**Background**

We are a specialist maker of small automation equipment and sell through dealers, who install and repair it. Our customers assemble and inspect small products on benches where people also work. They need a tabletop six-axis collaborative robot arm that runs without a fence and comes with an inspection camera and ring light. It is a premium product: accuracy and quick repair come before the lowest cost.

**Goals**

- Payload 3 kg at a reach of 500 mm.
- Repeatability within ±0.15 mm.
- At least 150°/s at base, shoulder and elbow, and 300°/s at the wrist.
- Base, shoulder and wrist turn at least 300° each way. The tool turns without end. The elbow folds at least 140° from straight.
- The arm stops on contact with a person, to ISO 10218-1 and ISO/TS 15066.
- If power fails at rest, the arm holds its load and the tool sinks less than 60 mm.
- A dealer can exchange a faulty joint with hand tools.

**Constraints**

- 3,000 arms a year.
- Mass up to 12.5 kg with the camera head, so that one person can lift it.
- Foot within a 150 mm circle, cable outlet apart. It bolts down with four M6 screws on a 110 mm circle and is located by two 5 mm pins on the same circle.
- Tool face to ISO 9409-1-50-4-M6. Beside it, an eight-pin M8 socket gives 24 V at 0.6 A, two digital outputs, two digital inputs and two analogue inputs.
- One 9.5 mm cable from our control box brings 48 V and a two-wire serial bus. The box trips at 12 A. Average draw over a cycle is up to 250 W.
- IP64, for workshop dust and splashes.
- The camera is 29 mm square and 42 mm long, with a 28 mm lens. The ring light is 115 mm across. Their leads run to the customer's computer and light controller.

## Design

**What the stretched arm asks of each joint**

The worst static case is the arm held out level. I count the camera head (0.9 kg) on top of the 3 kg, although its bracket takes the whole tool face and leaves no place for a gripper.

With links of 243.65 and 213.25 mm and the tool face up to 118 mm from the wrist 1 axis, the load sits 575 mm from the shoulder. That is 3.9 kg × 9.81 × 0.575 m = 22 N m. The arm's own weight adds an estimated 15, so the shoulder must hold about 37 N m. The same sum gives about 19 N m at the elbow and 6 at wrist 1.

With the tool pointing down, its axis still reaches 243.65 + 213.25 + 85.35 = 542 mm from the shoulder.

**Links that pass each other**

Links in one plane would meet early when the elbow folds. I set the upper arm 119.85 mm beside the base axis and step the forearm back by 92.85. The tubes have radii of 33 and 27 mm, so they pass with 33 mm between them. The elbow folds 160° before the wrist housing meets the shoulder housing.

**Three joint sizes, one layout**

A single joint size would save tools, but weight at the wrist costs too much. The large gear and motor weigh 0.95 kg, the small set 0.32. Three large sets at the wrist add 1.9 kg × 9.81 × 0.457 m = 8.5 N m at the shoulder. That makes about 46, against a gear good for 39 N m on average. So base and shoulder are large, the elbow medium and the three wrist joints small.

**Gear and motor**

Planetary gears are cheaper, but 5 arc minutes of backlash moves the tool 0.8 mm at 575 mm. Strain wave gears avoid that and leave a hollow centre for the wires.

In the large and small joints the gear is a unit with its own crossed roller bearing, at 101 to 1. After 0.03 N m of drag and 65% gear efficiency, the 0.9 N m motor gives (0.9 − 0.03) × 101 × 0.65 = 57 N m. The 0.15 N m wrist motor gives 7.9.

The elbow is awkward. The small unit holds 7 N m on average, and the large one is 80 mm across while the medium barrel is 76. I use a bare size 17 cup set instead, with a slim 50 × 66 × 8 bearing. The cup turns at 100 to 1, and its 0.42 N m motor gives 25 N m. An M68 × 1 ring nut clamps the bearing's outer ring. It is aluminium, so it grows with the housing and stays tight when warm.

**A brake that fits over the end shield**

Each motor shaft carries a steel star with two arms, gripped between bronze rings by wave washers. When power goes, a spring lifts a pin into the star's path.

In a large joint the grip is 3 × 55 N × 2 faces × 0.18 × 8.85 mm = 0.53 N m, or 53 N m at the output. Elbow and wrist slip at 31 and 10 N m. All three hold the static load and give way in a hard stop, which spares the gear.

Two arms is the right number. With one, a joint can turn 3.6° before it is caught, and the tool sinks 64 mm over shoulder, elbow and wrist 1. Two arms halve that to 32 mm. Three would leave under 3 ms between arms at the wrist motor's 6,060 rpm, and the pin needs an estimated 3.2 ms to rise.

**Sensing position and contact**

A thin tube runs from the output back through the motor shaft, so one board reads both the motor's and the output's encoder ring. The output's 18 bits make steps of 2π × 575 / 262,144 = 0.014 mm at the tool. Contact is judged from motor current and the difference between the two encoders. A torque sensor in every joint would be more sensitive, but it adds length, weight and cost six times.

At full speed a blow would be too hard, so where people can reach the arm, the control lets no part of it pass 0.25 m/s. With the arm stretched, even if all its 11 kg and the 3 kg load moved that fast, they would carry 14 × 0.25² / 2 = 0.44 J, against 1.6 J allowed at the chest. The cap is on as delivered, and a dealer lifts it only where people are kept out. It lengthens cycles.

**Wires through the middle**

Ten loose power wires and a twisted bus pair run from board to board through the tubes. Rubber grips at both ends spread the twist over about 92 mm in a wrist, 111 in the elbow and 125 in a large joint. The last joint turns without end and has a five-way slip ring.

The joints have no end stops, so the control must remember its turn count.

**Connections a dealer can open**

Every link has a spigot in a port, held by eight or ten radial M3 screws. Two 4 mm dowels run in open slots at uneven angles, so a link fits one way only. If the screws lost their grip, each large dowel would carry 56 N m / (2 × 0.041 m) = 680 N, or 54 MPa in shear.

An O-ring seals behind all the holes. A rubber band covers the screws and, where a joint turns, presses an acetal ring against the housing. Clamp rings outside the joints would be quicker to open, but would stand proud where people touch the arm.

**Materials and processes at 3,000 a year**

There are 6,000 large, 3,000 medium and 9,000 small housings a year, which pays for die casting in A380. This asks for 1.5° of draft, thin even walls and machining stock at the seats. The medium casting is pocketed around the gear to avoid a thick corner.

The cap's rim slopes. It clears the port on one side and drops on the other, below the board in the two larger sizes. Caps are moulded in PP.

The elbow piece is hollow round a bend, where no straight core can be drawn out. It is gravity die cast in A356 round a sand core.

The foot, tubes and tool flange are turned from 6061, which needs no casting tools. The upper tube is 66 mm across with a 4 mm wall. At 56 N m it sees 56,000 / 11,400 mm³ = 5 MPa, so stiffness and weight govern it.

**Camera head**

The camera looks across the tool axis, so that the last joint pans the view. Looking along the axis, that joint would only roll the picture. A 100 × 100 × 10 aluminium angle carries camera and light. Their leads are strapped outside, because the slip ring has no ways for them.

**Assembly and service**

Each joint is built and run in on the bench, with its wires threaded and pinned. The arm then goes up from foot to tool: O-ring, plugs through the port, spigot, radial screws, band. The caps, the foot's cover and the camera head go on last.

To exchange a joint, the dealer removes the caps beside it, unplugs the wires, peels off the bands and undoes the radial screws. The base joint's wires part inside the foot, so the arm must first be unbolted and the foot's cover taken off. The elbow's wires are also taped inside the elbow piece and the forearm tube, so these must be opened too. The tool board's plugs come free only once the tool flange is drawn off.

**Check against the brief**

- Payload and reach: with the camera off, met on static torque, with the load's centre at the tool face. The shoulder then holds 3 kg × 9.81 × 0.575 m + 15 = 32 of 39 N m. With the camera head's weight counted as well, the shoulder holds 37 of 39 N m, the elbow 19 of 24 and the wrist 6 of 7. The shoulder's margin is then only 5% on an estimated own weight, and the head's centre lies beyond the tool face, so payload with the camera on isn't shown until both are summed from the model. The tilting capacity of the gear units' bearings must be confirmed with the supplier.
- Repeatability: to be tested.
- Speed: met by rating, at 180 and 360°/s. Near people it is missed: with the arm stretched, 150°/s would give the 3.9 kg 4.4 J, over the 1.6 J for the chest. With the camera off, the tool flange's edge is up to 143 mm from the wrist 1 axis and 600 mm from the shoulder. The cap then leaves 0.25 / 0.600 = 0.42 rad/s, or 24°/s, at the stretched shoulder, and 0.25 / 0.143 = 1.7 rad/s, or 100°/s, at wrist 1. With it on, the ring light's edge stands up to 246 mm from the wrist 1 axis and 703 mm from the shoulder. That leaves 0.25 / 0.703 = 0.36 rad/s, or 20°/s, and 0.25 / 0.246 = 1.0 rad/s, or 58°/s.
- Range: with the camera off, met at base, elbow and wrist, with 360° each way, 160° of fold and an endless last joint. The shoulder joint turns 360° too, but on a flat bench the elbow's housing meets the table about 28° below level, so its range is missed there. With the camera's leads strapped on, each wrist joint is held to about half a turn, so the wrist range and endless turning are missed. How far the base may then turn is to be tested.
- Contact: missed at full speed. At 180°/s the tool moves at π × 0.575 m = 1.8 m/s, and 3.9 kg then carries 6 J, where ISO/TS 15066 allows 1.6 J at the chest. Under the cap of 0.25 m/s the stretched arm stays below this. The limits for the other parts of the body are still to be worked out, and the stop itself is to be tested. ISO 10218-1 isn't shown (point 1).
- Power failure: missed until the brake's star is shown to last and the sink, with the brake's slip, to stay under 60 mm. The catch allows 32 mm. Slip of the brake adds to this: without the gear's friction, 18 × 37 / (53 − 37) = 42 mm at the shoulder alone, which would break the 60 mm limit. It must be worked out with that friction (point 2) and is to be tested.
- Joint exchange: the design allows it with hand tools; to be tried with a dealer.
- Mass: met, 11 kg of the 12.5 allowed, with the camera head but without the supply cable.
- Foot: met, 128 of 150 mm. Foot pattern: met, four M6 and two 5 mm pin holes on 110 mm. Tool face: met, four M6 threads on 50 mm, a 31.5 mm recess and a 6 mm pin hole. Socket: met, with the eight ways asked. Cable: met, one of 9.5 mm.
- Current: an estimated 10.7 A with all axes lifting at top speed. The control eases moves that would ask over 11. To be tested, as is the 250 W average.
- IP64: to be tested on the arm. On the camera head it isn't shown: the camera, lens, plug and ring light stand bare and no sealed types are named. They need sealed types or a cover, which the model doesn't have yet.
- Cost: not costed.

The weakest spot is the wires' life at a full turn each way in the wrists, which needs a life test. Next is the blow of a wrist's star on its pin. I estimate 1,130 MPa in the arm, of the 1,400 it springs back from.

What comes next. The model that follows has none of it yet, and points 1 and 2 hold up its release.

1. The cap of 0.25 m/s must be worked out for each part of the body and for the folded arm, for a squeeze as well as a blow, then measured. It may have to come down. The control that caps the speed and stops the arm must also be shown to reach the safety level that ISO 10218-1 asks.
2. A broken star could drop the load, so its fatigue life must be worked out and proved by repeated stops from 6,060 rpm. The brake's slip must be worked out too, and its grip raised if the tool would sink 60 mm.
3. The buyer is to say whether 180 + 2 × 28 = 236° in all will do for the shoulder on a flat bench. A taller foot would stand in the elbow's way.
4. The buyer is also to say whether payload, wrist range and endless turning may count with the camera off only, and the 150 and 300°/s away from people only.

design.py (build123d, millimetres) builds the pieces and their assembly, and ends with product, the parts list, where each made piece names the folder of its shop programs. Its other words: bodies: what moves as one, the first standing still; joins: how the copies of a body hold; joints: a tree, each at 0 in the pose drawn; stops: copies that meet at the end of a range; couples: gears, screws, belts and cables; followers: pushed along until they touch; springs: their two ends; cables: drawn only; order: each copy with the way it comes from, and how far; show: about six seconds of the product at work; stands: false if it is held, hung or bolted down; mounted: what a wall, door or bench holds; yearly: how many are made in a year; spec: the ratings, loads, sizes and flows of such a product; drives: what moves each axis; tools: tool points with their payload; harnesses: wires and cables with their ends, holds and runs, cut to length. Part 1 of 3:

FILE: design.py
"""Six-axis collaborative arm, 3 kg at 500 mm, with an inspection camera and ring light on its tool flange."""

import functools
import math
from collections import defaultdict

from build123d import *


# ---------------------------------------------------------------- axes
SHOULDER_HEIGHT = 151.9
SHOULDER_OFFSET = 119.85
UPPER_ARM = 243.65
ELBOW_OFFSET = 92.85
FOREARM = 213.25
WRIST_OFFSET = 85.35
TOOL_OFFSET = 81.9
BASE_TURN = 90
UPPER_ARM_RISE = 66.5  # above level
ELBOW_BEND = 62.5  # from straight
WRIST_TURNS = (176, 110, -60)
JOINT_RANGE = 360
ELBOW_RANGE = 160  # from straight, where the wrist's housing meets the shoulder's; the joint itself turns 360 each way

# ---------------------------------------------------------------- connections: a spigot in a port, two dowels in slots, radial screws under a rubber band
PORT_WALL, PORT_FLOOR = 4, 2
BAND_DEPTH = 0.8
BAND_STRETCH = 0.5  # a side
BAND_SQUEEZE = 0.6  # wider than its rebate, so that it holds the slide ring against the housing's skirt
SCREW_SEAT = 2.5  # below the port's outside
SPIGOT_PLAY, SPIGOT_END_PLAY = 0.04, 0.1  # a side, and over the port's floor
SPIGOT_WALL, SPIGOT_PAST_BAND = 5, 0.6
KEY_D, KEY_LENGTH, KEY_PLAY, KEY_END_PLAY = 4, 8, 0.03, 0.3  # the dowels that clock a link and back up the screws' grip
COLLAR, COLLAR_INSET = 1, 2
O_RING, O_RING_SEAT = 1, 1.3  # the spigot's chamfer squeezes the cord 16% into the port's corner, behind all holes and slots
RUNNING_GAP = 1.5
SLIDE_RING = 1.2
LEAD_IN = 0.4
M3_CLEAR = 3.4
SEAT_FLAT, SEAT_CUTTER = 6, 12  # the seats are flats that an end mill leaves
GLUE_GAP, PILOT_PLAY = 0.02, 0.005  # a side
DOWEL_PRESS = 0.02

# ---------------------------------------------------------------- the inside of every joint
CAST_DRAFT = math.tan(math.radians(1.5))
CAST_STOCK, CAST_RELIEF = 0.6, 0.3
BULKHEAD, GEAR_THREAD = 5, 6.3
SLEEVE_WALL, WINDING_INSET = 2.5, 2.2
RIB, POST_RIB = 2, 5
RIB_ANGLES = (60, 120, 180, 240, 300)
POST_ANGLES = (60, 180, 300)
POST_BOSS_R = 3
POST_THREAD = 6
LEAD_SLOT, LEAD_SLOT_ANGLE = 7, -18
FLANGE_WEB = 4
FLANGE_PILOT = 1.5
BEARING_BORE, BEARING_D, BEARING_W = 15, 24, 5  # 6802
BEARING_SHOULDER_D, BEARING_LAND_D, BEARING_LIP_D, BEARING_BOSS_R = 17.5, 17.9, 21, 15
RETAINER_D, RETAINER, RETAINER_NIP, RETAINER_CIRCLE, RETAINER_SCREW = 35, 2, 0.15, 14.25, 6  # it clamps the rear bearing, which locates the shaft both ways
M2_CLEAR, M2_SINK_D = 2.2, 4.5  # ISO 10642
SEAL_D, SEAL_W, SEAL_BOSS_R, SEAL_STOP_D, SEAL_STOP = 21, 3, 12.5, 19.5, 1
GROOVE, GROOVE_DEPTH, GROOVE_INSET = 1.5, 0.75, 3  # for the O-rings on both faces of the gear, inside their bolt circles
CAM_SEAT_D = 14
CAM_PRESS, JOURNAL_PRESS, PILOT_PRESS = 0.015, 0.004, 0.02  # a side: of the cam, the bearings' rings, and the end shield's pilot (H7/p6)
NOSE_SEAL_D, NOSE_SEAL_W = 20, 3
TRACK_RELIEF = 0.03  # a side: the lips' tracks are h11 to DIN 3760, so that cam and front bearing pass over them freely
NOSE_TRACK_D, SHAFT_TRACK_D = CAM_SEAT_D - 2 * TRACK_RELIEF, BEARING_BORE - 2 * TRACK_RELIEF
SHAFT_BORE, SHAFT_FLAT, SHAFT_FLAT_ANGLES = 11, 7, (90, 270)
TUBE_BEARING_D, TUBE_BEARING_W, TUBE_BEARING_DEPTH = 12, 3.5, 8  # MR128
TUBE_BEARING_LAND_D, TUBE_BEARING_LIP_D = 9.2, 10.8
SLEEVE_BORE, SLEEVE_PLAY = 10, 0.1
WIRE_TUBE_D, WIRE_TUBE_BORE, WIRE_TUBE_END, WIRE_TUBE_SEAT, WIRE_TUBE_PRESS = 9, 6.5, 8, 5, 0.02
TUBE_FLAT, TUBE_FLAT_LENGTH = 3.8, 4
SHIELD, SHIELD_HUB, SHIELD_PILOT, PILOT_WALL, SHIELD_BOSS_R = 5, 1.5, 3.5, 1.5, 13
REAR_BEARING = 2.5  # its underside lies this far below the deck
BRAKE_SPACER, BRAKE_SPACER_D, BRAKE_SHIM, BRAKE_SHIM_D = 1.5, 18, 0.5, 21
BEARING_WASHERS, BEARING_STRIP = 2, 0.25
BEARING_WAVE, BRAKE_WAVE = 1.5, 1.2  # working heights of the stacks of wave washers
BEARING_WAVES, BRAKE_WAVES = 4, 3
WAVE_SQUEEZE = 0.2  # they are drawn this far into their seats, and stand higher still when free
FRICTION_RING, FRICTION_RING_D = 1.5, 20
STAR, STAR_ARMS, STAR_HUB_R, STAR_ROOT, STAR_NECK, STAR_BLEND = 1.2, 2, 10, 4.8, 2.4, 8
STAR_FLANK, STAR_FLANK_ANGLE, STAR_CLEAR = 1.2, 35, 1
CIRCLIP, CIRCLIP_GROOVE_D, CIRCLIP_GROOVE = 1, 14.3, 1.1  # DIN 471 15 x 1
BRAKE_ANGLE, BRAKE_STROKE, BRAKE_NOTCH, BRAKE_NOTCH_DEPTH = 120, 2.5, 9.2, 4
PIN_D, PIN_PLAY, PIN_NOSE_D, PIN_NOSE, PIN_COLLAR_D, PIN_COLLAR, PIN_HOLLOW, PIN_RELIEF_D = 6.5, 0.03, 1.6, 3.5, 7.5, 0.8, 6, 8.5
PIN_HEAD_D, PIN_HEAD = 6, 1.8
PIN_OUTSET = 2.3  # from the stator's outside
PLUNGER_D, PLUNGER_ROD_D, PLUNGER_FOOT_D, PLUNGER_KNOB_D, PLUNGER_HOLE = 4, 2, 3.6, 6, 4.3
PLUNGER_STROKE = BRAKE_STROKE + 0.5
SPRING_D, SPRING_WIRE, SPRING_COILS, SPRING_FREE, SPRING_HOLE, SPRING_POCKET = 3.2, 0.3, 16, 15, 3.4, 2
SOLENOID_D, SOLENOID_H, SOLENOID_POLE, SOLENOID_PINS, SOLENOID_OHMS = 11, 12, 3, 8, 48
ENCODER_D, ENCODER_BORE, ENCODER_T, ENCODER_CHIP, ENCODER_AIR = 29, 19, 1, 0.9, 0.3  # the air is set on each joint, to 0.05
ENCODER_GAP = ENCODER_CHIP + ENCODER_AIR
ENCODER_SHIM, ENCODER_SHIM_BORE = 0.5, 9
MOTOR_HUB_D, OUTPUT_HUB_D, ENCODER_HUB, HUB_PLAY = 26, 22, 4.5, 0.01
SET_SCREW, SET_SCREW_TIP_D, SET_SCREW_ANGLE = 6, 1, 205  # M2
SLIP_RING_D, SLIP_RING_NECK, SLIP_RING_CORD, SLIP_RING_DRIVE = 5.5, 4, 1.5, -16.5
BOARD, BOARD_HOLE, BOARD_SCREW_HOLE, BOARD_SLOT, BOARD_SLOT_ANGLE = 1.6, 12, 3.3, 3.5, 142
BOARD_POST = 12
POST_FLATS, BOARD_POST_FLATS = 5.5, 5  # the brake star passes the board's posts, whose corners end at any angle
PLATE, PLATE_R, PLATE_ARM = 1, 15, 7
GRIP, GROMMET_NOSE, GROMMET_LIP, WIRE_BUSH_SHANK, WIRE_BUSH_D = 3, 4.5, 1, 4, 10
SHIELD_FACE = BEARING_W - REAR_BEARING + RETAINER  # this and the next rises: above the deck that the end shield sits on
STAR_RISE = BEARING_W - REAR_BEARING + BRAKE_SPACER + FRICTION_RING
FLAT_RISE = STAR_RISE - FRICTION_RING - 0.5
CIRCLIP_RISE = STAR_RISE + STAR + FRICTION_RING + BRAKE_SHIM + BRAKE_WAVE
HEAD_RISE = STAR_RISE - STAR_CLEAR  # of the released pin; bearing, rings, post, board and plunger may take 0.65 of that room
PIN_RISE = -BRAKE_STROKE - PIN_COLLAR
SPRING_RISE = -BRAKE_NOTCH_DEPTH - SPRING_POCKET
BOARD_RISE = SHIELD + BOARD_POST
SPRING_FITTED = PIN_RISE + PIN_HOLLOW - SPRING_RISE

# ---------------------------------------------------------------- the elbow's gear and its bearing
CUP_LENGTH, CUP_BOSS_D, CUP_BOSS, CUP_BORE, CUP_CIRCLE, CUP_SCREWS, GEAR_HOLE = 21.4, 27.2, 3.6, 11, 9.5, 6, 3.5  # cup component set 17
CUP_WALL, CUP_ROOM, CUP_SHIM, GEAR_PAD = 0.6, 0.9, 0.15, 5.5
ROLLER_BORE, ROLLER_D, ROLLER_INNER_LAND, ROLLER_OUTER_LAND, ROLLER_SHIM = 50, 66, 53.5, 61, 0.2  # crossed roller bearing 5008
NUT_D, NUT_PITCH, NUT, NUT_BORE, NUT_INSET, NUT_RELIEF, NUT_NIP = 68, 1, 5.8, 56, 0.2, 2, 0.3
NUT_PIN_D, NUT_PINS = 3, 4
HUB_FLOOR, HUB_SHOULDER, SCREW_HEAD_ROOM = 6, 2, 3.5
CLAMP_D, CLAMP, CLAMP_THREAD = 26, 10, 7.5
CUP_FLANGE_WEB, CUP_FLANGE_BORE = 3, 28

# ---------------------------------------------------------------- caps
CAP_WALL = 1.7
CAP_GAP, CAP_BEAD, CAP_BEAD_OUT = 0.4, 3, 0.8
CAP_NOTCH = 6.4
CAP_WASHER, CAP_WASHER_FREE = 0.5, 0.6  # rubber, captive under each screw's head
GASKET, GASKET_GAP, GASKET_WIDTH, GASKET_INSET = 2, 1.35, 3, 0.3  # self-adhesive closed-cell foam, squeezed by a third


class JointSize:
    """One of three joint sizes. Its origin is where the joint's axis (z, toward the cap) meets the side port's axis (x)."""

    def __init__(self, **sizes):
        vars(self).update(sizes)
        self.barrel = self.r + 0.5
        self.bore = self.r - PORT_WALL
        self.spigot = self.band + SPIGOT_PAST_BAND
        self.port_depth = self.spigot + SPIGOT_END_PLAY
        self.key_angles = (360 / self.screws, 180)  # uneven, so that a link goes on one way only
        self.key_slot = (self.spigot + KEY_D) / 2 + KEY_END_PLAY
        self.skirt_end = RUNNING_GAP - self.out
        self.place_gear()
        self.floor = self.bulkhead + BULKHEAD
        self.washer_seat = self.bulkhead + SEAL_STOP
        self.bearing_seat = self.washer_seat + BEARING_WAVE
        self.bearing_top = self.bearing_seat + BEARING_W
        self.boss_r, self.boss_top = min(self.gap_r, BEARING_BOSS_R), self.bearing_top - 0.5
        self.stack_top = self.deck - SHIELD_HUB - 1 - self.winding
        self.stack_seat = self.stack_top - self.stack
        self.sleeve = self.stator_r + SLEEVE_WALL
        self.pin_r = self.stator_r + PIN_OUTSET
        self.shield_r = self.post_r + 3.5
        self.board_z = self.deck + BOARD_RISE
        self.board_top = self.board_z + BOARD
        self.nose_track_end = self.nose_seal + NOSE_SEAL_W + 0.5
        self.tube_foot = self.nose_seal - WIRE_TUBE_SEAT
        self.tube_top = self.board_top + ENCODER_GAP + ENCODER_HUB
        self.shaft_top = self.board_z - ENCODER_GAP - ENCODER_T - ENCODER_SHIM
        self.tube_bearing = self.shaft_top - TUBE_BEARING_DEPTH
        self.plate_z = self.board_top + self.plate_post
        self.cap_seat = self.plate_z + PLATE + self.cap_post
        self.rim_high = self.rim + self.barrel * math.tan(math.radians(self.slope))
        self.rim_low = 2 * self.rim - self.rim_high
        self.rim_plane = Plane(Pos(0, 0, self.rim) * Rot(0, -self.slope, 0))
        self.port_face = Pos(self.port, 0, 0) * Rot(0, 90, 0)


class HatJoint(JointSize):
    """Its gear is a unit with its own bearing: the hat's 200 teeth are held, the spline's 202 turn."""

    ratio = 101

    def place_gear(self):
        self.spline_face = self.flange_face = FLANGE_WEB - FLANGE_PILOT - self.out
        self.ring_face = self.spline_face + self.spline + 0.5
        self.cam_stop = self.spline_face + self.spline + 3
        self.gear_seat = self.bulkhead = self.ring_face + self.ring + self.brim
        self.land_r = self.spline_r + 0.5
        self.nose_seal = self.spline_face - NOSE_SEAL_W - 0.5
        self.wire_exit = self.nose_seal - WIRE_TUBE_SEAT
        self.brim_ring_r, self.flange_ring_r = self.gear_circle - GROOVE_INSET, self.flange_circle - GROOVE_INSET
        self.gear_bore = [(self.gear_r + LEAD_IN, self.skirt_end), (self.gear_r, self.skirt_end + LEAD_IN), (self.gear_r, self.gear_seat)]


class CupJoint(JointSize):
    """No size 17 unit fits its barrel, so it takes the bare set: the spline's 202 teeth are held, and the cup's 200 turn, inside a slim bearing."""

    ratio = -100

    def place_gear(self):
        self.ring_face = self.skirt_end + NUT_INSET + NUT
        self.ring_top = self.ring_face + self.ring
        self.spline_face = self.ring_top + HUB_SHOULDER + SCREW_HEAD_ROOM
        self.gear_seat = self.spline_face + self.spline
        self.cam_stop = self.gear_seat - 0.3
        self.bulkhead = self.gear_seat + SEAL_W + 0.5
        self.land_r = self.teeth_r + CUP_ROOM
        self.cup_face = self.spline_face - CUP_LENGTH
        self.cup_floor = self.cup_face + CUP_BOSS
        self.flange_face = self.wire_exit = self.cup_face - HUB_FLOOR
        self.nose_seal = self.cup_floor + CLAMP
        self.flange_ring_r = self.flange_circle + GROOVE_INSET
        self.thread_end = self.ring_face + NUT_NIP - NUT_RELIEF
        self.gear_bore = [
            (ROLLER_D / 2 + LEAD_IN, self.ring_face + NUT_NIP), (ROLLER_D / 2, self.ring_face + NUT_NIP + LEAD_IN), (ROLLER_D / 2, self.ring_top),
            (ROLLER_OUTER_LAND / 2, self.ring_top), (ROLLER_OUTER_LAND / 2, self.spline_face), (self.gear_r, self.spline_face + 0.5), (self.gear_r, self.gear_seat)]


LARGE = HatJoint(
    name="Large", r=45, out=59.85, port=60, band=8, blend=4, rim=37.5, slope=15, top=62, lean=4, dome=300, edge=6, cap_draft=3,
    wall=3, screws=10, gear="high-torque hat unit 17", gear_r=40, gear_circle=37, gear_screws=12, gear_screw=25, teeth_r=21.6,
    spline=6.5, spline_r=30, flange_circle=27, flange_screws=12, ring=17, brim=3, roller=3,
    stator_r=30, gap_r=21.5, rotor_bore=33, stack=20, winding=4.5, deck=13,
    post_r=36.5, board_r=40.5, plate_post=11, cap_post=8, wave_washers=3, wave_strip=0.3,
    gauge=22, grip_d=4, plate_hole=8, bush_nose=12.5,
)
MEDIUM = CupJoint(
    name="Medium", r=37.5, out=46, port=49, band=7, blend=4, rim=29.5, slope=19, top=59, lean=0, dome=200, edge=8, cap_draft=3,
    wall=2.5, screws=8, gear="cup component set 17", gear_r=30, gear_circle=27, gear_screws=12, gear_screw=12, teeth_r=21.6,
    spline=6.5, flange_circle=19.5, flange_screws=12, ring=8, roller=2,
    stator_r=25, gap_r=17.5, rotor_bore=26, stack=14, winding=4, deck=15,
    post_r=29.5, board_r=33.5, plate_post=8, cap_post=8, wave_washers=3, wave_strip=0.25,
    gauge=LARGE.gauge, grip_d=LARGE.grip_d, plate_hole=LARGE.plate_hole, bush_nose=LARGE.bush_nose,
)
SMALL = HatJoint(
    name="Small", r=31.5, out=42, port=43.35, band=7, blend=3.5, rim=28.8, slope=12, top=44, lean=3, dome=200, edge=3.5, cap_draft=5.5,
    wall=2.2, screws=8, gear="high-torque hat unit 11", gear_r=30, gear_circle=26.5, gear_screws=6, gear_screw=16, teeth_r=14,
    spline=5, spline_r=21.5, flange_circle=18, flange_screws=6, ring=9.5, brim=1.5, roller=2,
    stator_r=20, gap_r=13, rotor_bore=19, stack=12, winding=3.5, deck=4,
    post_r=24.5, board_r=28.5, plate_post=8, cap_post=6, wave_washers=1, wave_strip=0.25,
    gauge=26, grip_d=3.2, plate_hole=6, bush_nose=9,
)
SIZES = (LARGE, MEDIUM, SMALL)

# ---------------------------------------------------------------- foot, tubes, elbow and tool flange
FOOT_R, FOOT_SKIRT = 64, 20
FOOT_HEIGHT = SHOULDER_HEIGHT - LARGE.out
FOOT_BOLT_R, FOOT_BOLT_D, FOOT_RECESS = 55, 6.6, 15
FOOT_PIN_D, FOOT_PIN_DEPTH = 5, 8
FOOT_ROOM_R, FOOT_NECK_R = 40, 39
LEDGE_R, LEDGE_Z, LEDGE, EARTH_R, EARTH_LUGS = 31, 24, 8, 35.3, 1.6  # inside the foot, for the M4 earth screw
COVER, COVER_R, COVER_SEAT, COVER_SCREW_R, COVER_ANGLES = 1.5, 50.3, 3.5, 46.3, (30, 150, 270)
GLAND_Z, GLAND_SEAT, GLAND_SPOT, GLAND_THREAD = 14.5, 61, 23, 9  # M16 x 1.5
BASE_CABLE_D = 9.5
UPPER_TUBE_R, FOREARM_TUBE_R = 33, 27
TUBE_WALL = 4
TUBE_COLLAR, TUBE_FLARE_ANGLE = 3.5, 48
ELBOW_IN, ELBOW_OUT = ELBOW_OFFSET - MEDIUM.out, 47
ELBOW_WALL = PORT_WALL + PORT_FLOOR
UPPER_TUBE = UPPER_ARM - LARGE.port - MEDIUM.port
FOREARM_TUBE = FOREARM - ELBOW_OUT - SMALL.port
TOOL_LENGTH = TOOL_OFFSET - SMALL.out
TOOL_BOLT_R, TOOL_THREAD, TOOL_RECESS_D, TOOL_RECESS, TOOL_DOWEL_D, TOOL_DOWEL = 25, 9.5, 31.5, 6.2, 6, 6.5  # ISO 9409-1-50-4-M6
TOOL_FLOOR, TOOL_ROOM_R, TOOL_BOARD_R, TOOL_POST_R, TOOL_POST = 14, 26, 24.5, 20, 6
TOOL_POST_ANGLES = (15, 165, 270)
SOCKET_Z, SOCKET_SEAT, SOCKET_SPOT = 25.5, 30.8, 11  # M8 socket

# ---------------------------------------------------------------- camera head
BRACKET_LEG, BRACKET_WIDTH, BRACKET_T, BRACKET_FRONT = 100, 100, 10, 45
LENS_DROP, LENS_HOLE = 54, 34
LIGHT_D, LIGHT_BORE, LIGHT_T, LIGHT_RIBS, DIFFUSER = 115, 36, 22, 72, 3
LIGHT_SCREW_R = 40
CAMERA, CAMERA_LENGTH, CAMERA_FRONT = 29, 42, 2
LENS_D, LENS_LENGTH = 28, 42
CAMERA_SCREWS, BLOCK_LENGTH, BLOCK_WIDTH = (-26, -10), 25, 20
BLOCK_HEIGHT = LENS_DROP - BRACKET_T - CAMERA / 2
M6_SINK, M3_SINK = 6, 3.5
TIE_MOUNT, TIE_AT, TIE_REACH, CAMERA_LEAD_D, LIGHT_LEAD_D = 19, 13, 45, 6.5, 4.5


# ================================================================ shared features
UP = (Align.CENTER, Align.CENTER, Align.MIN)
DOWN = (Align.CENTER, Align.CENTER, Align.MAX)
FLIP = Rot(180, 0, 0)
EASED = (chamfer, LEAD_IN)


def half_section(*corners):
    """The sketch of a round piece: corners (radius, z), each followed by chamfer or fillet and its size if it has one."""
    with BuildSketch(Plane.XZ) as section:
        Polygon(*[corner[:2] for corner in corners], align=None)
        for r, z, treat, size in (corner for corner in corners if len(corner) > 2):
            treat(section.vertices().sort_by_distance((r, z))[0], size)
    return section.sketch


def ring(bore, outside, height):
    with BuildPart() as part:
        with BuildSketch():
            Circle(outside / 2)
            Circle(bore / 2, mode=Mode.SUBTRACT)
        extrude(amount=height)
    return part.part


def stepped_hole(d, depth, core, core_depth):
    """A tapped or reamed hole down from the origin, with its drilled core and the drill's point."""
    with BuildPart() as hole:
        revolve(half_section((0, 0), (d / 2, 0), (d / 2, -depth), (core / 2, -depth), (core / 2, -core_depth), (0, -core_depth - 0.3 * core)), Axis.Z)
    return hole.part


def blind_m3(depth):
    return stepped_hole(3, depth, 2.5, depth + 1)


def around(radius, angles, z=0):
    return [Rot(0, 0, angle) * Pos(radius, 0, z) for angle in angles]


def spaced(count):
    return [(k + 0.5) * 360 / count for k in range(count)]


def radial_seats(j):
    """Where the heads of a connection's screws bear, from the port's end face; z of each points outward."""
    return [place * Rot(0, 90, 0) for place in around(j.r - SCREW_SEAT, spaced(j.screws), -j.spigot / 2)]


def key_seats(j):
    """Where a connection's dowels leave the spigot; z of each points outward."""
    return [place * Rot(0, 90, 0) for place in around(j.bore, j.key_angles, -j.spigot / 2)]


@functools.cache
def port_cuts(j):
    """What is machined out of a port whose end face is z = 0: the H7 bore, the band's rebate, the screws' seats and the dowels' slots."""
    with BuildPart() as cuts:
        revolve(half_section((0, 0), (j.bore + LEAD_IN, 0), (j.bore, -LEAD_IN), (j.bore, -j.port_depth), (0, -j.port_depth)), Axis.Z)
        with Locations((0, 0, -j.band)):
            add(ring(2 * (j.r - BAND_DEPTH), 2 * j.r + 2, j.band))
        with BuildSketch(Plane.XY.offset(-j.band)):
            with Locations(around(j.r - SCREW_SEAT + SEAT_CUTTER / 2, spaced(j.screws))):
                SlotCenterToCenter(SEAT_FLAT, SEAT_CUTTER, rotation=90)
        extrude(amount=j.band)
        with Locations(radial_seats(j)):
            Cylinder(M3_CLEAR / 2, PORT_WALL, align=DOWN)
        with Locations(around(j.r - PORT_WALL / 2, j.key_angles)):
            Box(PORT_WALL + 1, KEY_D + KEY_PLAY, j.key_slot, align=DOWN)
    return cuts.part


def spigot_mouths(j):
    """Where the radial screws enter the spigot."""
    return [seat * Pos(0, 0, SCREW_SEAT - PORT_WALL) for seat in radial_seats(j)]


@functools.cache
def spigot_cuts(j):
    """The radial M3 threads and reamed dowel holes of a spigot whose shoulder is z = 0."""
    with BuildPart() as holes:
        with Locations(radial_seats(j)):
            Cylinder(1.5, SPIGOT_WALL + 3, align=DOWN)
        with Locations(key_seats(j)):
            Cylinder((KEY_D - DOWEL_PRESS) / 2, SPIGOT_WALL + 1, align=DOWN)
    return holes.part


def gear_ring_bore(radius):
    return 2 * radius - O_RING


def gear_groove(radius):
    return ring(2 * radius - GROOVE, 2 * radius + GROOVE, GROOVE_DEPTH)


def gear_bolts(j, z):
    return around(j.gear_circle, spaced(j.gear_screws), z)


def flange_bolts(j, z):
    return around(j.flange_circle, spaced(j.flange_screws), z)


def cup_bolts(z):
    return around(CUP_CIRCLE, spaced(CUP_SCREWS), z)


def upward(places):
    return [place * FLIP for place in places]


# ================================================================ housings and caps
def tee(j, beyond):
    """The barrel and the side port with the blend between them, each end longer by beyond."""
    with BuildPart() as body:
        with Locations((0, 0, j.skirt_end - beyond)):
            Cylinder(j.barrel, j.rim_high - j.skirt_end + 2 * beyond, align=UP, rotation=(0, 0, 180))
        with BuildSketch(Plane.YZ.rotated((90, 0, 0))):
            Circle(j.r)
        extrude(amount=j.port + beyond)
        fillet([edge for edge in body.edges() if edge.geom_type not in (GeomType.CIRCLE, GeomType.LINE)], j.blend)
    return body.part


def inner_radius(j, z):
    return j.barrel - j.wall - (j.rim_high - z) * CAST_DRAFT


def motor_room(j, stock=0):
    """The room that is cored from the cap's side, round the motor sleeve and its ribs; stock raises the deck"""
    top, deck, lean = j.rim_high + 1, j.deck + stock, (j.deck - j.floor) * CAST_DRAFT
    cored, brake_floor = j.stator_r - CAST_STOCK, j.deck - BRAKE_NOTCH_DEPTH
    with BuildPart() as room:
        revolve(half_section(
            (0, top), (inner_radius(j, top), top), (inner_radius(j, j.floor), j.floor), (j.sleeve + lean, j.floor, fillet, 0.8), (j.sleeve, deck),
            (cored, deck), (cored - lean, j.floor, fillet, 1), (j.boss_r + 0.1, j.floor, fillet, 0.5), (j.boss_r, j.boss_top), (0, j.boss_top)), Axis.Z)
        for angle in RIB_ANGLES:
            half, crown = (POST_RIB if angle in (*POST_ANGLES, BRAKE_ANGLE) else RIB) / 2, brake_floor if angle == BRAKE_ANGLE else j.deck - 1
            with BuildSketch(Plane.YZ.rotated((0, 0, angle)).offset(j.sleeve - 1)):
                Polygon((-half - lean, j.floor), (half + lean, j.floor), (half, crown), (-half, crown), align=None)
            extrude(amount=j.barrel - j.sleeve, mode=Mode.SUBTRACT)
        with Locations(around(j.post_r, POST_ANGLES, j.floor)):
            Cone(POST_BOSS_R + lean, POST_BOSS_R, deck - j.floor, align=UP, mode=Mode.SUBTRACT)
        for angle, half, low in ((LEAD_SLOT_ANGLE, LEAD_SLOT / 2, j.stack_top), (BRAKE_ANGLE, BRAKE_NOTCH / 2, brake_floor)):  # for the motor's leads and the brake pin
            with BuildSketch(Plane.YZ.rotated((0, 0, angle)).offset(j.stator_r - 3)):
                Polygon((0.3 - half, low), (half - 0.3, low), (half, deck), (-half, deck), align=None)
            extrude(amount=SLEEVE_WALL + 4)
    return room.part


def port_room(j, beyond):
    """The room that is cored through the side port; it opens into the motor room above the bulkhead"""
    cored, throat, depth = j.bore - CAST_STOCK, j.bore - PORT_FLOOR, j.port_depth - CAST_STOCK
    with BuildPart() as room:
        with Locations(j.port_face * Pos(0, 0, -depth)):
            Cone(cored - depth * CAST_DRAFT, cored + beyond * CAST_DRAFT, depth + beyond, align=UP)
            Cone(throat - (j.port - depth) * CAST_DRAFT, throat, j.port - depth, align=DOWN)
        revolve(half_section(
            (0, -j.out), (j.barrel, -j.out), (j.barrel, j.floor - 0.3), (inner_radius(j, j.floor), j.floor),
            (inner_radius(j, j.rim_high), j.rim_high), (0, j.rim_high)), Axis.Z, mode=Mode.SUBTRACT)
    return room.part


def seal_moat(j):
    """Corners of what stays as cast between the gear's land and the seal's boss."""
    floor = j.bulkhead + CAST_RELIEF
    return [(j.land_r, j.gear_seat), (j.land_r - 0.3, floor), (SEAL_BOSS_R + 0.1, floor, fillet, 1), (SEAL_BOSS_R, j.bulkhead - SEAL_W)]


def seal_seat(j):
    boss = j.bulkhead - SEAL_W
    return [(SEAL_D / 2 + LEAD_IN, boss), (SEAL_D / 2, boss + LEAD_IN), (SEAL_D / 2, j.bulkhead), (SEAL_STOP_D / 2, j.bulkhead)]


def nut_seat(j):
    """Corners of the ring nut's thread and its relief."""
    thread, relief = NUT_D / 2, NUT_D / 2 + 0.2
    return [(thread, j.skirt_end), (thread, j.thread_end), (relief, j.thread_end), (relief, j.thread_end + NUT_RELIEF)]


def gear_pockets(j):
    """They core out the thick corner round the cup gear, and leave a pad under each of the spline's screws"""
    low, inner, outer, spread = j.ring_top - 2, j.land_r - 1.5, ROLLER_D / 2 - 0.8, math.tan(math.pi / j.gear_screws)
    with BuildPart() as pockets:
        with BuildSketch(Plane.XY.offset(low)) as mouths:
            with Locations(around(0, range(0, 360, 360 // j.gear_screws))):
                Polygon(*[(r, side * (r * spread - GEAR_PAD / 2)) for r, side in ((inner, -1), (outer, -1), (outer, 1), (inner, 1))], align=None)
            fillet(mouths.vertices().filter_by(lambda v: math.hypot(v.X, v.Y) > outer), 2)
        extrude(amount=j.bulkhead + CAST_RELIEF - low, taper=1.5)
    return pockets.part


def make_housing(j):
    seat, stator = BEARING_D / 2, j.stator_r + GLUE_GAP
    with BuildPart() as housing:
        add(tee(j, 5))
        split(bisect_by=j.rim_plane, keep=Keep.BOTTOM)
        split(bisect_by=Plane.YZ.offset(j.port), keep=Keep.BOTTOM)
        split(bisect_by=Plane.XY.offset(j.skirt_end), keep=Keep.TOP)
        add(motor_room(j), mode=Mode.SUBTRACT)
        add(port_room(j, 1), mode=Mode.SUBTRACT)
        revolve(half_section(  # seats of gear, shaft seal, bearing and stator
            (0, j.skirt_end), *(nut_seat(j) if j is MEDIUM else ()), *j.gear_bore, *seal_moat(j), *seal_seat(j), (SEAL_STOP_D / 2, j.washer_seat),
            (seat, j.washer_seat), (seat, j.boss_top - LEAD_IN), (seat + 1, j.boss_top + 1 - LEAD_IN), (seat + 1, j.stack_seat), (stator, j.stack_seat),
            (stator, j.deck - LEAD_IN), (stator + LEAD_IN, j.deck), (0, j.deck)), Axis.Z, mode=Mode.SUBTRACT)
        if j is MEDIUM:
            add(gear_pockets(j), mode=Mode.SUBTRACT)
        else:
            with Locations((0, 0, j.gear_seat)):
                add(gear_groove(j.brim_ring_r), mode=Mode.SUBTRACT)
        with Locations(upward(gear_bolts(j, j.gear_seat))):
            add(blind_m3(GEAR_THREAD), mode=Mode.SUBTRACT)
        with Locations(around(j.pin_r, [BRAKE_ANGLE], j.deck + SPRING_RISE)):
            Cylinder(SPRING_HOLE / 2, SPRING_POCKET, align=UP, mode=Mode.SUBTRACT)
        with Locations(around(j.post_r, POST_ANGLES, j.deck)):
            add(blind_m3(POST_THREAD), mode=Mode.SUBTRACT)
        with Locations(j.port_face):
            add(port_cuts(j), mode=Mode.SUBTRACT)
    return housing.part


def cap_crown(j):
    return Pos(0, 0, j.top) * Rot(0, -j.lean, 0)


def cap_dome(j, inset):
    """The cap's tapered side and domed crown with a notch for each screw, made smaller all round by inset."""
    taper, low = math.tan(math.radians(j.cap_draft)), j.rim_low - 5
    radius, height = j.barrel - 0.2 - inset, j.top + 10 - low
    floor, notch = j.cap_seat + CAP_WALL - inset, CAP_NOTCH + 2 * inset
    with BuildPart() as dome:
        with Locations((0, 0, low)):
            Cone(radius, radius - height * taper, height, align=UP)
        with Locations(cap_crown(j) * Pos(0, 0, -j.dome)):
            Sphere(j.dome - inset, rotation=(90, 0, 0), mode=Mode.INTERSECT)
        fillet(dome.faces().filter_by(GeomType.SPHERE)[0].outer_wire().edges(), j.edge - inset)
        with BuildSketch(Plane.XY.offset(floor)):
            with Locations(around(j.post_r + 6, POST_ANGLES)):
                SlotCenterToCenter(12, notch)
        extrude(amount=15, taper=-3, mode=Mode.SUBTRACT)
    return dome.part


def cap_outside(j):
    with BuildPart() as cap:
        with Locations((0, 0, j.rim - 20)):
            Cone(j.barrel + CAP_BEAD_OUT + 0.4, j.barrel + CAP_BEAD_OUT - 0.4, 40, align=UP)
        split(bisect_by=j.rim_plane.offset(CAP_GAP + CAP_BEAD), keep=Keep.BOTTOM)
        fillet(cap.faces().sort_by(Axis.Z)[-1].edges(), 1)
        add(cap_dome(j, 0))
        split(bisect_by=j.rim_plane.offset(CAP_GAP), keep=Keep.TOP)
    return cap.part


def cap_inside(j):
    """The hollow, and the rebate in the bead that holds and hides the gasket"""
    with BuildPart() as hollow:
        with Locations((0, 0, j.rim)):
            Cylinder(j.barrel - GASKET_INSET, 40)
        split(bisect_by=j.rim_plane.offset(GASKET_GAP), keep=Keep.BOTTOM)
        add(cap_dome(j, CAP_WALL))
    return hollow.part


def make_cap(j):
    with BuildPart() as cap:
        add(cap_outside(j))
        add(cap_inside(j), mode=Mode.SUBTRACT)
        with Locations(around(j.post_r, POST_ANGLES, j.cap_seat)):
            Cylinder(M3_CLEAR / 2, CAP_WALL, align=UP, mode=Mode.SUBTRACT)
    return cap.part


def make_gasket(j):
    """It lies on the housing's slanted rim, so it is an ellipse."""
    stretch, outside = 1 / math.cos(math.radians(j.slope)), j.barrel - GASKET_INSET
    with BuildPart() as gasket:
        with BuildSketch():
            Ellipse(outside * stretch, outside)
            Ellipse((outside - GASKET_WIDTH) * stretch, outside - GASKET_WIDTH, mode=Mode.SUBTRACT)
        extrude(amount=GASKET)
    return gasket.part


def make_band(j):
    return ring(2 * (j.r - BAND_DEPTH - BAND_STRETCH), 2 * j.r + 0.4, j.band + BAND_SQUEEZE)


def make_slide_ring(j):
    return ring(2 * (j.r - COLLAR_INSET) + 0.4, 2 * j.r + 0.5, SLIDE_RING)


# ================================================================ made pieces inside a joint
def flange_outside(j):
    """Corners of an output flange's spigot, and of the collar that centres the slide ring."""
    spigot, collar = j.bore - SPIGOT_PLAY, j.r - COLLAR_INSET
    return [(spigot, -j.out - j.spigot, chamfer, O_RING_SEAT), (spigot, -j.out), (collar, -j.out), (collar, COLLAR - j.out)]


def make_output_flange(j):
    recess, web, rim = j.bore - SPIGOT_WALL, j.spline_face - FLANGE_WEB, j.spline_face + FLANGE_PILOT
    with BuildPart() as flange:
        revolve(half_section(
            (recess, -j.out - j.spigot, *EASED), *flange_outside(j),
            (j.spline_r + 2.5, COLLAR - j.out), (j.spline_r + 2.5, rim), (j.spline_r, rim, *EASED), (j.spline_r, j.spline_face),
            (NOSE_SEAL_D / 2, j.spline_face, *EASED), (NOSE_SEAL_D / 2, j.nose_seal), (WIRE_TUBE_END / 2, j.nose_seal), (WIRE_TUBE_END / 2, j.tube_foot),
            (NOSE_SEAL_D / 2 + 2, j.tube_foot), (NOSE_SEAL_D / 2 + 2, web), (recess, web)), Axis.Z)
        with Locations(flange_bolts(j, j.spline_face)):
            Hole(M3_CLEAR / 2, FLANGE_WEB)
        with Locations((0, 0, j.spline_face - GROOVE_DEPTH)):
            add(gear_groove(j.flange_ring_r), mode=Mode.SUBTRACT)
        with Locations((0, 0, -j.out)):
            add(spigot_cuts(j), mode=Mode.SUBTRACT)
    return flange.part


def make_cup_flange(j):
    """It pilots on the gear hub, and its neck clamps the roller bearing's inner ring against the hub's shoulder."""
    seat, land, neck = ROLLER_BORE / 2, ROLLER_INNER_LAND / 2, NUT_BORE / 2 - 0.5
    web, top = j.flange_face - CUP_FLANGE_WEB, j.ring_face - ROLLER_SHIM
    with BuildPart() as flange:
        revolve(half_section(
            (CUP_FLANGE_BORE / 2, web), (neck, web, *EASED), (neck, -j.out - j.spigot), *flange_outside(j), (neck, COLLAR - j.out), (neck, top - 1),
            (land, top), (seat, top, chamfer, 0.3), (seat, j.flange_face), (CUP_FLANGE_BORE / 2, j.flange_face)), Axis.Z)
        with Locations(flange_bolts(j, j.flange_face)):
            Hole(M3_CLEAR / 2, CUP_FLANGE_WEB)
        with Locations((0, 0, -j.out)):
            with Locations(spigot_mouths(j)):
                add(blind_m3(SPIGOT_WALL + 0.5), mode=Mode.SUBTRACT)
            with Locations(key_seats(j)):
                add(stepped_hole(KEY_D - DOWEL_PRESS, SPIGOT_WALL, KEY_D - 0.2, SPIGOT_WALL + 1), mode=Mode.SUBTRACT)
    return flange.part


def make_gear_hub(j):
    """A pot round the gear's cup: its floor takes the cup's torque, and its wall runs in the roller bearing."""
    seat, land, top, floor = ROLLER_BORE / 2 - PILOT_PLAY, ROLLER_INNER_LAND / 2, j.ring_top + HUB_SHOULDER, j.cup_face - CUP_SHIM
    with BuildPart() as hub:
        revolve(half_section(
            (CUP_BORE / 2, j.flange_face), (seat, j.flange_face, *EASED), (seat, j.ring_top), (land, j.ring_top), (land, top, *EASED),
            (j.land_r, top, *EASED), (j.land_r, floor, fillet, 1.5), (CUP_BORE / 2, floor, *EASED)), Axis.Z)
        with Locations(cup_bolts(floor)):
            Hole(M3_CLEAR / 2)
        with Locations(flange_bolts(j, floor)):
            Hole(1.5)
        with Locations((0, 0, j.flange_face)):
            add(gear_groove(j.flange_ring_r), mode=Mode.SUBTRACT)
    return hub.part


def make_cup_clamp(j):
    """The nut of the cup's six screws. Its pilot centres the cup on the hub, and it carries the wire tube and the nose seal."""
    pilot, bore, top = CUP_BORE / 2 - PILOT_PLAY, WIRE_TUBE_BORE / 2, j.nose_seal + NOSE_SEAL_W + 0.5
    with BuildPart() as clamp:
        revolve(half_section(
            (bore, j.wire_exit, chamfer, 0.2), (pilot, j.wire_exit, *EASED), (pilot, j.cup_floor), (CLAMP_D / 2, j.cup_floor, fillet, 0.8), (CLAMP_D / 2, top, *EASED),
            (NOSE_SEAL_D / 2, top, *EASED), (NOSE_SEAL_D / 2, j.nose_seal), (WIRE_TUBE_END / 2, j.nose_seal), (WIRE_TUBE_END / 2, j.tube_foot - 0.2),
            (bore, j.tube_foot - 0.2)), Axis.Z)
        with Locations(upward(cup_bolts(j.cup_floor))):
            add(blind_m3(CLAMP_THREAD), mode=Mode.SUBTRACT)
    return clamp.part


NUT_PIN_PLACES = around((NUT_D + NUT_BORE) / 4 - 0.25, spaced(NUT_PINS))


def make_ring_nut():
    """It clamps the roller bearing's outer ring and clears its seal; a pin wrench tightens it to 40 N m.

    Of aluminium, it grows with the housing and stays tight when warm; its thread is anodised against galling."""
    land = ROLLER_OUTER_LAND / 2
    with BuildPart() as nut:
        revolve(half_section((NUT_BORE / 2, 0), (NUT_D / 2, 0), (NUT_D / 2, NUT, chamfer, 0.7), (land, NUT), (land, NUT - 0.5), (NUT_BORE / 2, NUT - 0.5)), Axis.Z)
        with Locations(NUT_PIN_PLACES):
            Cylinder(NUT_PIN_D / 2, NUT_PIN_D, align=UP, mode=Mode.SUBTRACT)
            with Locations((0, 0, NUT_PIN_D)):
                Cone(NUT_PIN_D / 2, 0, 0.3 * NUT_PIN_D, align=UP, mode=Mode.SUBTRACT)
    return nut.part


SET_SCREW_PLACE = Pos(0, 0, (ENCODER_HUB - ENCODER_T) / 2) * Rot(0, 90, 0)


def make_wire_tube(j):
    """Pressed into the output, it keeps the wires off the motor shaft and brings the output's angle back to the board.

    Its far end is ground, runs in a ball bearing, and has a flat that clocks the encoder's hub and lets it slide to its height."""
    bore, body, seat, journal = WIRE_TUBE_BORE / 2, WIRE_TUBE_D / 2, WIRE_TUBE_END / 2 + WIRE_TUBE_PRESS, WIRE_TUBE_END / 2 - PILOT_PLAY
    step = j.tube_bearing - 1
    with BuildPart() as tube:
        revolve(half_section(
            (bore, j.tube_foot, chamfer, 0.2), (seat, j.tube_foot, chamfer, 0.3), (seat, j.nose_seal), (body, j.nose_seal), (body, step - 1), (journal, step),
            (journal, j.tube_top, chamfer, 0.3), (bore, j.tube_top, chamfer, 0.2)), Axis.Z)
        with Locations((TUBE_FLAT + 1, 0, j.tube_top)):
            Box(2, WIRE_TUBE_END, TUBE_FLAT_LENGTH, align=DOWN, mode=Mode.SUBTRACT)
    return tube.part


def make_wire_bush(j):
    """Pushed into the mouth of the wires' way, it grips them in its nose and keeps them off the edge."""
    shank, collar, grip, nose = WIRE_TUBE_BORE / 2 + 0.15, WIRE_BUSH_D / 2, j.grip_d / 2, -j.bush_nose
    with BuildPart() as bush:
        revolve(half_section(
            (grip, nose), (grip + 1.8, nose, fillet, 0.6), (grip + 2.2, -1.5), (collar, -1.5), (collar, 0), (shank, 0), (shank, WIRE_BUSH_SHANK, *EASED),
            (grip + 0.6, WIRE_BUSH_SHANK), (grip + 0.4, nose + GRIP + 1), (grip, nose + GRIP)), Axis.Z)
    return bush.part


def make_motor_shaft(j):
    """Two flats above the rear bearing drive the brake's friction rings and the encoder's hub. A taper leads from each seal's track to the press seat behind it."""
    cam, journal, shoulder = CAM_SEAT_D / 2 + CAM_PRESS, BEARING_BORE / 2 + JOURNAL_PRESS, BEARING_SHOULDER_D / 2
    rotor, hub, seat = j.rotor_bore / 2 - GLUE_GAP, BEARING_BORE / 2 - HUB_PLAY, TUBE_BEARING_D / 2 - JOURNAL_PRESS
    nose_track, track = NOSE_TRACK_D / 2, SHAFT_TRACK_D / 2
    nose, rear = j.nose_seal + 0.5, j.deck - REAR_BEARING
    groove, top = j.deck + CIRCLIP_RISE + CIRCLIP, j.shaft_top
    with BuildPart() as shaft:
        revolve(half_section(
            (SHAFT_BORE / 2, nose), (nose_track, nose, *EASED), (nose_track, j.nose_track_end), (cam, j.nose_track_end + LEAD_IN), (cam, j.cam_stop),
            (track, j.cam_stop, chamfer, 0.2), (track, j.washer_seat), (journal, j.washer_seat + LEAD_IN), (journal, j.bearing_top),
            (shoulder, j.bearing_top), (shoulder, j.stack_seat - 1), (rotor + 1, j.stack_seat - 1), (rotor + 1, j.stack_seat), (rotor, j.stack_seat),
            (rotor, j.stack_top, chamfer, 0.2), (shoulder, j.stack_top), (shoulder, rear), (journal, rear), (journal, groove - 0.5), (hub, groove - 0.5),
            (hub, top, chamfer, 0.3), (seat, top, chamfer, 0.3), (seat, j.tube_bearing), (SHAFT_BORE / 2, j.tube_bearing)), Axis.Z)
        with Locations((0, 0, groove - CIRCLIP_GROOVE)):
            add(ring(CIRCLIP_GROOVE_D, BEARING_BORE + 1, CIRCLIP_GROOVE), mode=Mode.SUBTRACT)
        with Locations(around(SHAFT_FLAT + 1, SHAFT_FLAT_ANGLES, j.deck + FLAT_RISE)):
            Box(2, BEARING_BORE, BOARD_RISE, align=UP, mode=Mode.SUBTRACT)
    return shaft.part


def make_bearing_sleeve():
    """Shut into the shaft by the encoder's hub, it keeps the tube's bearing on its shoulder."""
    outside, length = (TUBE_BEARING_D - SLEEVE_PLAY) / 2, TUBE_BEARING_DEPTH - TUBE_BEARING_W - SLEEVE_PLAY
    with BuildPart() as sleeve:
        revolve(half_section((SLEEVE_BORE / 2, 0), (outside, 0), (outside, length, chamfer, 0.15), (SLEEVE_BORE / 2, length, *EASED)), Axis.Z)
    return sleeve.part


def retainer_screws(z):
    return around(RETAINER_CIRCLE, POST_ANGLES, z)


def make_end_shield(j):
    """It carries the rear bearing and is the brake pin's only guide; its pilot sits without play in the stator's bore, and the wires pass its flat."""
    seat, lip, pocket, floor = BEARING_D / 2, BEARING_LIP_D / 2, RETAINER_D / 2 + 0.2, SHIELD_FACE - RETAINER - RETAINER_NIP
    pilot, hollow, rim = j.stator_r + GLUE_GAP + PILOT_PRESS, j.stator_r - PILOT_WALL, j.post_r - POST_BOSS_R
    with BuildPart() as shield:
        revolve(half_section(
            (lip, -SHIELD_PILOT), (SHIELD_BOSS_R, -SHIELD_PILOT), (SHIELD_BOSS_R, -SHIELD_HUB), (hollow, -SHIELD_HUB), (hollow, -SHIELD_PILOT),
            (pilot, -SHIELD_PILOT, chamfer, 0.3), (pilot, 0), (j.shield_r, 0), (j.shield_r, SHIELD, *EASED), (rim, SHIELD), (rim, SHIELD_FACE),
            (pocket, SHIELD_FACE), (pocket, floor), (seat, floor, chamfer, 0.3), (seat, -REAR_BEARING), (lip, -REAR_BEARING)), Axis.Z)
        split(bisect_by=Plane.YZ.offset(j.sleeve), keep=Keep.BOTTOM)
        with Locations(around(j.post_r, POST_ANGLES)):
            Hole(M3_CLEAR / 2)
        with Locations(retainer_screws(floor)):
            Hole(1)
        with Locations(around(j.pin_r, [BRAKE_ANGLE])):
            Hole(PIN_D / 2)
            Cylinder(PIN_RELIEF_D / 2, SHIELD_PILOT, align=DOWN, mode=Mode.SUBTRACT)
    return shield.part


def make_bearing_retainer():
    """It takes the wave generator's thrust toward the cap: 170 N at the large gear's momentary torque."""
    with BuildPart() as retainer:
        add(ring(BEARING_LIP_D, RETAINER_D, RETAINER))
        with Locations(retainer_screws(RETAINER)):
            CounterSinkHole(M2_CLEAR / 2, M2_SINK_D / 2, counter_sink_angle=90)
    return retainer.part

def make_brake_star(j):
    """Two light, tapered arms spring to take the star's own blow; a slanted flank at each side of the tip lands flat on the pin's head."""
    tip, root, neck = j.pin_r - PIN_NOSE_D / 2 - 0.5, STAR_ROOT / 2, STAR_NECK / 2
    side = [(0, root), (STAR_HUB_R - 1, root), (tip - STAR_FLANK, neck), (tip, neck - STAR_FLANK * math.tan(math.radians(STAR_FLANK_ANGLE)))]
    with BuildPart() as star:
        with BuildSketch() as blank:
            Circle(STAR_HUB_R)
            with Locations(around(0, spaced(STAR_ARMS))):
                Polygon(*[(x, -y) for x, y in side], *side[::-1], align=None)
            fillet(blank.vertices().filter_by(lambda v: 1 < abs(v.Y) < STAR_HUB_R), STAR_BLEND)
            fillet(blank.vertices().filter_by(lambda v: abs(v.Y) > tip - STAR_FLANK - 0.1), 0.6)
            Circle(BEARING_BORE / 2 + 0.1, mode=Mode.SUBTRACT)
        extrude(amount=STAR)
    return star.part


def make_friction_ring():
    with BuildSketch() as bore:
        Circle(BEARING_BORE / 2 + 0.07)
        Rectangle(FRICTION_RING_D, 2 * (SHAFT_FLAT + 0.07), mode=Mode.INTERSECT)
    with BuildPart() as washer:
        with BuildSketch():
            Circle(FRICTION_RING_D / 2)
            add(bore.sketch, mode=Mode.SUBTRACT)
        extrude(amount=FRICTION_RING)
    return washer.part


def make_brake_pin():
    """The spring in its hollow lifts it out of the end shield, between the star's arms, until its collar stops it; the plunger presses on its nose.

    The star strikes the head, which is thinner than the guide, so that no mark on it can bind."""
    body, head, collar, nose, hollow, top = PIN_D / 2 - PIN_PLAY, PIN_HEAD_D / 2, PIN_COLLAR_D / 2, PIN_NOSE_D / 2, SPRING_HOLE / 2, HEAD_RISE - PIN_RISE
    with BuildPart() as pin:
        revolve(half_section(
            (0, PIN_HOLLOW), (hollow, PIN_HOLLOW), (hollow, 0), (collar, 0), (collar, PIN_COLLAR), (body, PIN_COLLAR), (body, top - PIN_HEAD - 0.3),
            (head, top - PIN_HEAD), (head, top, chamfer, 0.15), (nose, top), (nose, top + PIN_NOSE, chamfer, 0.3), (0, top + PIN_NOSE)), Axis.Z)
    return pin.part


def make_brake_spring():
    return ring(SPRING_D - 2 * SPRING_WIRE, SPRING_D, SPRING_FITTED)


def encoder_hub(outside, *bore):
    """A set screw holds it, so that it comes off with its ring when the board or the brake is serviced."""
    pilot, seat = ENCODER_BORE / 2 - GLUE_GAP, ENCODER_HUB - ENCODER_T
    with BuildPart() as hub:
        revolve(half_section((outside / 2, 0), (outside / 2, seat), (pilot, seat), (pilot, ENCODER_HUB, chamfer, 0.3), *bore), Axis.Z)
        with Locations(SET_SCREW_PLACE):
            Cylinder(1, outside, align=UP, mode=Mode.SUBTRACT)
    return hub.part


def make_motor_hub():
    """Its lip stops on a graded shim on the shaft's end, which sets the ring's air gap."""
    lip, bore, depth = SLEEVE_BORE / 2, BEARING_BORE / 2, ENCODER_HUB - ENCODER_T
    return encoder_hub(MOTOR_HUB_D, (lip, ENCODER_HUB), (lip, depth), (bore, depth), (bore, 0, chamfer, 0.3))


def make_output_hub():
    """It is let down the tube until its ring lies on a feeler foil on the read chips, and locked; then the foil is drawn out."""
    return encoder_hub(OUTPUT_HUB_D, (WIRE_TUBE_END / 2, ENCODER_HUB, chamfer, 0.3), (WIRE_TUBE_END / 2, 0))


def make_joint_board(j):
    """Lifted clear of the wire tube, it slides off the wires by its slot."""
    with BuildPart() as board:
        with BuildSketch():
            Circle(j.board_r)
            split(bisect_by=Plane.YZ.offset(j.sleeve), keep=Keep.BOTTOM)
            Circle(BOARD_HOLE / 2, mode=Mode.SUBTRACT)
            with Locations(around(j.board_r / 2 + 1, [BOARD_SLOT_ANGLE])):
                Rectangle(j.board_r, BOARD_SLOT, mode=Mode.SUBTRACT)
            with Locations(around(j.post_r, POST_ANGLES)):
                Circle(BOARD_SCREW_HOLE / 2, mode=Mode.SUBTRACT)
            with Locations(around(j.pin_r, [BRAKE_ANGLE])):
                Circle(PLUNGER_HOLE / 2, mode=Mode.SUBTRACT)
                with GridLocations(0, SOLENOID_PINS, 1, 2):
                    Circle(0.5, mode=Mode.SUBTRACT)
        extrude(amount=BOARD)
    return board.part


def make_wire_plate(j):
    """It keeps the wires off the output encoder."""
    with BuildPart() as plate:
        with BuildSketch() as blank:
            Circle(PLATE_R)
            with Locations(around(j.post_r / 2, POST_ANGLES)):
                SlotCenterToCenter(j.post_r, PLATE_ARM)
            fillet(blank.vertices().filter_by(lambda v: math.hypot(v.X, v.Y) < PLATE_R + 1 and abs(v.Y) > 0.1), 2)
            Circle(j.plate_hole / 2, mode=Mode.SUBTRACT)
            with Locations(around(j.post_r, POST_ANGLES)):
                Circle(BOARD_SCREW_HOLE / 2, mode=Mode.SUBTRACT)
        extrude(amount=PLATE)
    return plate.part


# ================================================================ foot, tubes, elbow and tool flange
GLAND_PLACE = Pos(0, GLAND_SEAT, GLAND_Z) * Rot(-90, 0, 0)
EARTH_PLACE = Pos(EARTH_R, 0, LEDGE_Z) * FLIP
SOCKET_PLACE = Pos(0, SOCKET_SEAT, SOCKET_Z) * Rot(-90, 0, 0)
UPPER_TUBE_END, FOREARM_TUBE_END = Pos(0, 0, UPPER_TUBE) * FLIP, Pos(0, 0, FOREARM_TUBE) * Rot(0, 180, 0)
ELBOW_PORTS = ((MEDIUM, Pos(0, 0, ELBOW_IN)), (SMALL, Pos(ELBOW_OUT, 0, 0) * Rot(0, 90, 0)))


def make_foot():
    neck, rebate, gasket = FOOT_HEIGHT - LARGE.spigot, FOOT_ROOM_R + GASKET_WIDTH + GASKET_INSET, COVER_SEAT + GASKET_GAP
    with BuildPart() as foot:
        revolve(half_section(
            (COVER_R + 0.2, 0), (FOOT_R, 0, chamfer, 0.5), (FOOT_R, FOOT_SKIRT), (LARGE.r, neck), (LARGE.r, FOOT_HEIGHT), (FOOT_NECK_R, FOOT_HEIGHT),
            (FOOT_NECK_R, LEDGE_Z + LEDGE), (LEDGE_R, LEDGE_Z + LEDGE, chamfer, 0.5), (LEDGE_R, LEDGE_Z, chamfer, 0.5), (FOOT_ROOM_R, LEDGE_Z),
            (FOOT_ROOM_R, gasket), (rebate, gasket), (rebate, COVER_SEAT), (COVER_R + 0.2, COVER_SEAT)), Axis.Z)
        with BuildSketch(Plane.XY.offset(FOOT_SKIRT)):
            with Locations(around(FOOT_BOLT_R + 10, spaced(4))):
                SlotCenterToCenter(20, FOOT_RECESS)
        extrude(amount=FOOT_HEIGHT, mode=Mode.SUBTRACT)
        with Locations(around(FOOT_BOLT_R, spaced(4))):
            Hole(FOOT_BOLT_D / 2)
        with Locations([place * FLIP for place in around(FOOT_BOLT_R, (0, 180))]):
            add(stepped_hole(FOOT_PIN_D, FOOT_PIN_DEPTH, FOOT_PIN_D - 0.2, FOOT_PIN_DEPTH + 1), mode=Mode.SUBTRACT)
        with Locations([place * FLIP for place in around(COVER_SCREW_R, COVER_ANGLES, COVER_SEAT)]):
            add(blind_m3(POST_THREAD), mode=Mode.SUBTRACT)
        with Locations(EARTH_PLACE):
            Hole(2, LEDGE)
        with Locations(GLAND_PLACE):
            Cylinder(GLAND_SPOT / 2, 10, align=UP, mode=Mode.SUBTRACT)
            add(stepped_hole(16, GLAND_THREAD, 14.5, GLAND_SEAT - FOOT_ROOM_R + 2), mode=Mode.SUBTRACT)
        with Locations((0, 0, FOOT_HEIGHT)):
            add(port_cuts(LARGE), mode=Mode.SUBTRACT)
    return foot.part


def make_foot_cover():
    with BuildPart() as cover:
        with BuildSketch():
            Circle(COVER_R)
            with Locations(around(COVER_SCREW_R, COVER_ANGLES)):
                Circle(M3_CLEAR / 2, mode=Mode.SUBTRACT)
        extrude(amount=COVER)
    return cover.part


def make_foot_gasket():
    return ring(2 * FOOT_ROOM_R, 2 * (FOOT_ROOM_R + GASKET_WIDTH), GASKET)


def flared_end(j, tube_r):
    """Outer and inner corners of a tube's end, from its spigot's tip inward; z = 0 is the shoulder."""
    flare = TUBE_COLLAR + round((j.r - tube_r) / math.tan(math.radians(TUBE_FLARE_ANGLE)))
    spigot, bore = j.bore - SPIGOT_PLAY, tube_r - TUBE_WALL
    outer = [(spigot, -j.spigot, chamfer, O_RING_SEAT), (spigot, 0), (j.r, 0), (j.r, TUBE_COLLAR, fillet, 2), (tube_r, flare, fillet, 6)]
    if j.bore - SPIGOT_WALL <= bore:
        return outer, [(bore, -j.spigot, *EASED)]
    return outer, [(j.bore - SPIGOT_WALL, -j.spigot, *EASED), (j.bore - SPIGOT_WALL, TUBE_COLLAR + 2), (bore, flare)]


def arm_tube(first, second, tube_r, length, far_end):
    near, far = flared_end(first, tube_r), flared_end(second, tube_r)
    far = [[(r, length - z, *edge) for r, z, *edge in corners] for corners in far]
    with BuildPart() as tube:
        revolve(half_section(*near[0], *far[0][::-1], *far[1], *near[1][::-1]), Axis.Z)
        add(spigot_cuts(first), mode=Mode.SUBTRACT)
        with Locations(far_end):
            add(spigot_cuts(second), mode=Mode.SUBTRACT)
    return tube.part


def make_upper_arm_tube():
    return arm_tube(LARGE, MEDIUM, UPPER_TUBE_R, UPPER_TUBE, UPPER_TUBE_END)


def make_forearm_tube():
    return arm_tube(SMALL, SMALL, FOREARM_TUBE_R, FOREARM_TUBE, FOREARM_TUBE_END)


def elbow_body(inset, beyond):
    """A quarter bend that narrows from the medium to the small port, thinner by inset, each end longer by beyond."""
    rise, run = ELBOW_IN - MEDIUM.spigot, ELBOW_OUT - SMALL.spigot
    with BuildPart() as body:
        for step in range(9):
            share, angle = step / 8, math.radians(step * 90 / 8)
            centre = (run * (1 - math.cos(angle)), 0, rise * (1 - math.sin(angle)))
            with BuildSketch(Plane(centre, x_dir=(math.cos(angle), 0, math.sin(angle)), z_dir=(math.sin(angle), 0, -math.cos(angle)))):
                Circle(MEDIUM.r + (SMALL.r - MEDIUM.r) * share**2 * (3 - 2 * share) - inset)
        loft()
        for end in body.faces().filter_by(GeomType.PLANE):
            extrude(end, amount=SMALL.spigot + beyond)
    return body.part
